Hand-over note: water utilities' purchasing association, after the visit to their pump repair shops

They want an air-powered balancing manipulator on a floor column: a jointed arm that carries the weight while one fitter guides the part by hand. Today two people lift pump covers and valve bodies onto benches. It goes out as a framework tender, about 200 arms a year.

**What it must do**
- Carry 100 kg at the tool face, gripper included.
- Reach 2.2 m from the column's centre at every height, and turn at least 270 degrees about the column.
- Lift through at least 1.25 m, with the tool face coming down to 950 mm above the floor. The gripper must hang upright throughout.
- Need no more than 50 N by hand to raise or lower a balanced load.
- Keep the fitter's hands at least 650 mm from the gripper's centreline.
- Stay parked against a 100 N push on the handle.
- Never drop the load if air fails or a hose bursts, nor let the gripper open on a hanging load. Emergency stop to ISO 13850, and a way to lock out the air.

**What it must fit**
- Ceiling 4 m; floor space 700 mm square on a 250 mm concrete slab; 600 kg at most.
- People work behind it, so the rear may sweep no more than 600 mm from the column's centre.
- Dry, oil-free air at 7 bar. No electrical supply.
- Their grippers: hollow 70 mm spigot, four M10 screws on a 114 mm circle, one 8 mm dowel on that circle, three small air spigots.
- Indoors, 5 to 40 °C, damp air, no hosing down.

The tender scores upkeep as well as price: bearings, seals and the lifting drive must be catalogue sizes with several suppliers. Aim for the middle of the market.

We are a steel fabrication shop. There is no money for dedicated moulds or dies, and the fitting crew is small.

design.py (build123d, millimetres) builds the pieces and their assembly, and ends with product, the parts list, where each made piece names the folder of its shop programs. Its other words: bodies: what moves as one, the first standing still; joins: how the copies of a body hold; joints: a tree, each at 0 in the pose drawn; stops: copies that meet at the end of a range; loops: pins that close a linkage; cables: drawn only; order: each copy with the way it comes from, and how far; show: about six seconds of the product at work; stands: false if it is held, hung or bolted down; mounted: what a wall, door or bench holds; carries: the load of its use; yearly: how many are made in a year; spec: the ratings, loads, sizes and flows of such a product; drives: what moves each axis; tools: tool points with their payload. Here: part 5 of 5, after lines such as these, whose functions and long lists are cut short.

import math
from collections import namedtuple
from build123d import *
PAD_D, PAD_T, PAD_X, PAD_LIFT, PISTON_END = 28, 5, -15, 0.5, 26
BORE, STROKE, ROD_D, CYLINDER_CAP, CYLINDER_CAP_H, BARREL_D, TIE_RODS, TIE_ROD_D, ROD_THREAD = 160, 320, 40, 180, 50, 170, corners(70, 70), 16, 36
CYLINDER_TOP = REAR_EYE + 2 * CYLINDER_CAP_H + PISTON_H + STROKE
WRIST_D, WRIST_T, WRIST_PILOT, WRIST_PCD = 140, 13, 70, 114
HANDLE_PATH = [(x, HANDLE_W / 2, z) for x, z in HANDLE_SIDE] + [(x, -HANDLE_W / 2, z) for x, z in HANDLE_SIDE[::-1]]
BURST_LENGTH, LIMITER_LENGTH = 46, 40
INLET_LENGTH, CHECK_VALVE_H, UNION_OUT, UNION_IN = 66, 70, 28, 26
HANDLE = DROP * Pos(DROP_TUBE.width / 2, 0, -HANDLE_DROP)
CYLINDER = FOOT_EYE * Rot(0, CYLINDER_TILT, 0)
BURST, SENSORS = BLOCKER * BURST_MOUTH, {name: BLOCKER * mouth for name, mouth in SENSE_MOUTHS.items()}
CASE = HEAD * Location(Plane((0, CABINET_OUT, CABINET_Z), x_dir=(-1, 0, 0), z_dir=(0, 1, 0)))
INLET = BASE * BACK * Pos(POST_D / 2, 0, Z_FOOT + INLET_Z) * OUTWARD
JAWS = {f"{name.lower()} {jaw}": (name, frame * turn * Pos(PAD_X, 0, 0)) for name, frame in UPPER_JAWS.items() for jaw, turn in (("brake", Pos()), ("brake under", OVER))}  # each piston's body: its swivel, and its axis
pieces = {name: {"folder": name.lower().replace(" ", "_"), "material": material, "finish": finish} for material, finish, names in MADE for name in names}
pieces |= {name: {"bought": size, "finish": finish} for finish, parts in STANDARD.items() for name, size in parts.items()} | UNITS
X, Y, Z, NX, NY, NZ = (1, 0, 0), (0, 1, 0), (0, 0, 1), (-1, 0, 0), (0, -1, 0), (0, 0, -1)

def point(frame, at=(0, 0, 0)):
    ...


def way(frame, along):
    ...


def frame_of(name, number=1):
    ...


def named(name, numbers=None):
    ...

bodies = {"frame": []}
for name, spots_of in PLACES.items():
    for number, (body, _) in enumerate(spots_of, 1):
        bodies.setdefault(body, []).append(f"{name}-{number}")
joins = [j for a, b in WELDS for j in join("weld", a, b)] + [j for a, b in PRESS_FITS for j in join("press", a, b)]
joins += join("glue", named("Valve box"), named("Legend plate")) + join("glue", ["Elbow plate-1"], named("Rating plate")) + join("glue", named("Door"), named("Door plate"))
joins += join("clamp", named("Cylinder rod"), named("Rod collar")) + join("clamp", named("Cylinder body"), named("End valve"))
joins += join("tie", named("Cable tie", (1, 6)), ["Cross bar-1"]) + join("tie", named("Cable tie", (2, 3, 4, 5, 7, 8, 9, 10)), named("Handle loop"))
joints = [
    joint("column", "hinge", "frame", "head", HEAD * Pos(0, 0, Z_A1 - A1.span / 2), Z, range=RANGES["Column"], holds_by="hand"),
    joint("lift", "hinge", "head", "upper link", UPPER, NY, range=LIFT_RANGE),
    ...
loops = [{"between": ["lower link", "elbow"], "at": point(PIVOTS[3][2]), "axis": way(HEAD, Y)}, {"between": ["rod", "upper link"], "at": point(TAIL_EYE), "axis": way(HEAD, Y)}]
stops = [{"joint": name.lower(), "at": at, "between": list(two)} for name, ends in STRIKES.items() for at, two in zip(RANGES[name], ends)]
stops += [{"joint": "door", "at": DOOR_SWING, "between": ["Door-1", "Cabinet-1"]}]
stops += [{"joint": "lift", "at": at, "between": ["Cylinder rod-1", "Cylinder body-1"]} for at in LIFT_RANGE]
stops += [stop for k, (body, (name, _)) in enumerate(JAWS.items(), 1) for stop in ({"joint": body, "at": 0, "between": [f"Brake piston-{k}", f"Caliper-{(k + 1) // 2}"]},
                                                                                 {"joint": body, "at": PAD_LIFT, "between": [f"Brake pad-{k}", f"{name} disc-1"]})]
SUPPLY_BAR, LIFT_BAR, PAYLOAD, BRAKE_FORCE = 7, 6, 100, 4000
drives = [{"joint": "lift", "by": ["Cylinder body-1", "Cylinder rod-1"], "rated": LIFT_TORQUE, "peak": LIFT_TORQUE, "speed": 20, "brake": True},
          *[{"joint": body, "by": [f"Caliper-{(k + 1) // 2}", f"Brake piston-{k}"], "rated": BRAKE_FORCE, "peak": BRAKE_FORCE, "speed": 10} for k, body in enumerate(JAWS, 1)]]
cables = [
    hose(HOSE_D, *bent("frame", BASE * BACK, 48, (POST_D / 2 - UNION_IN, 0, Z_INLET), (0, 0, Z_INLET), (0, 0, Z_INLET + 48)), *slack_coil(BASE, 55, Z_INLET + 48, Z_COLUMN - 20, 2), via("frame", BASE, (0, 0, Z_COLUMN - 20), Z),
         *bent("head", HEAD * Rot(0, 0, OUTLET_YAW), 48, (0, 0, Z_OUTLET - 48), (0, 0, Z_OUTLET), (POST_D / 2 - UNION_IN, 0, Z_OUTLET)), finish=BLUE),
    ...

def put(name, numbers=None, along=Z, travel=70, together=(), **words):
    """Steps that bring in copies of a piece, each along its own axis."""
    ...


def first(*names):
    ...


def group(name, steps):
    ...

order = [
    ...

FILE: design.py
    *group("door", first("Door-1") + put("Hinge socket", along=X) + put("Gauge", together=["Gauge glass"]) + put("Gauge nut") + put("Pilot regulator", along=NZ) + put("Regulator nut")
           + put("Lock body", together=["Lock insert"]) + put("Lock body nut") + put("Lock tongue", along=NZ) + put("Tongue screw") + put("Door plate")),
    {"put": ["@door"], "path": [[36 * v for v in way(CASE, Y)], [80 * v for v in way(CASE, Z)]]}, *put("Hinge clip", along=NX, travel=20),
    *put("Conduit stand"), *put("Conduit clip"), *put("Conduit branch"), *put("Conduit tee", travel=40), *put("Clip screw"), {"put": named("Cable tie"), "in_place": "tied"}]

show = [{"move": {"lift": -24, "elbow": 35, "wrist": -40}, "seconds": 1.3}, {"move": dict.fromkeys(JAWS, PAD_LIFT), "seconds": 0.3}, {"move": dict.fromkeys(JAWS, 0), "seconds": 0.3},
        {"move": {"lift": 32, "column": -45, "elbow": 70}, "seconds": 1.6}, {"move": {"lift": -15, "column": -100, "elbow": -50, "wrist": 70}, "seconds": 1.7},
        {"move": {"lift": 0, "column": 0, "elbow": 0, "wrist": 0}, "seconds": 1.8}]
TOOL_POINT = point(frame_of("Tool flange"))

product = {
    "name": "Pneumatic balancing manipulator", "yearly": 200, "pieces": pieces, "bodies": bodies, "joins": joins, "joints": joints, "loops": loops, "stops": stops, "drives": drives,
    "tools": [{"on": "Tool flange-1", "at": TOOL_POINT, "payload_kg": PAYLOAD}], "carries": [{"on": ["Tool flange-1"], "newtons": round(9.81 * PAYLOAD)}],
    "cables": cables, "order": order, "show": show, "stands": False, "mounted": ["Floor plate-1", *named("Anchor")],
    "spec": {"grams": 465000,
             "mates": [["Tool flange-1", f"PCD {WRIST_PCD}"]],
             "flows": [{"of": "air", "bar": SUPPLY_BAR, "in": point(INLET, (0, 0, INLET_LENGTH + CHECK_VALVE_H - 3)), "out": point(INLET, (0, 0, 3 - UNION_IN)), "bore": 7},
                       {"of": "air", "bar": LIFT_BAR, "in": point(BURST, (0, 0, BURST_LENGTH - 3)), "out": point(CYLINDER, (-40, -35, CYLINDER_TOP - CYLINDER_CAP_H - 10)), "bore": 10}],
             "loads": [{"on": "Tool flange-1", "newtons": round(9.81 * PAYLOAD), "way": list(NZ), "at": TOOL_POINT}, {"on": "Handle loop-1", "newtons": 200, "way": list(NZ), "at": point(HANDLE, (HANDLE_PATH[2][0], 0, HANDLE_PATH[2][2]))}]}}
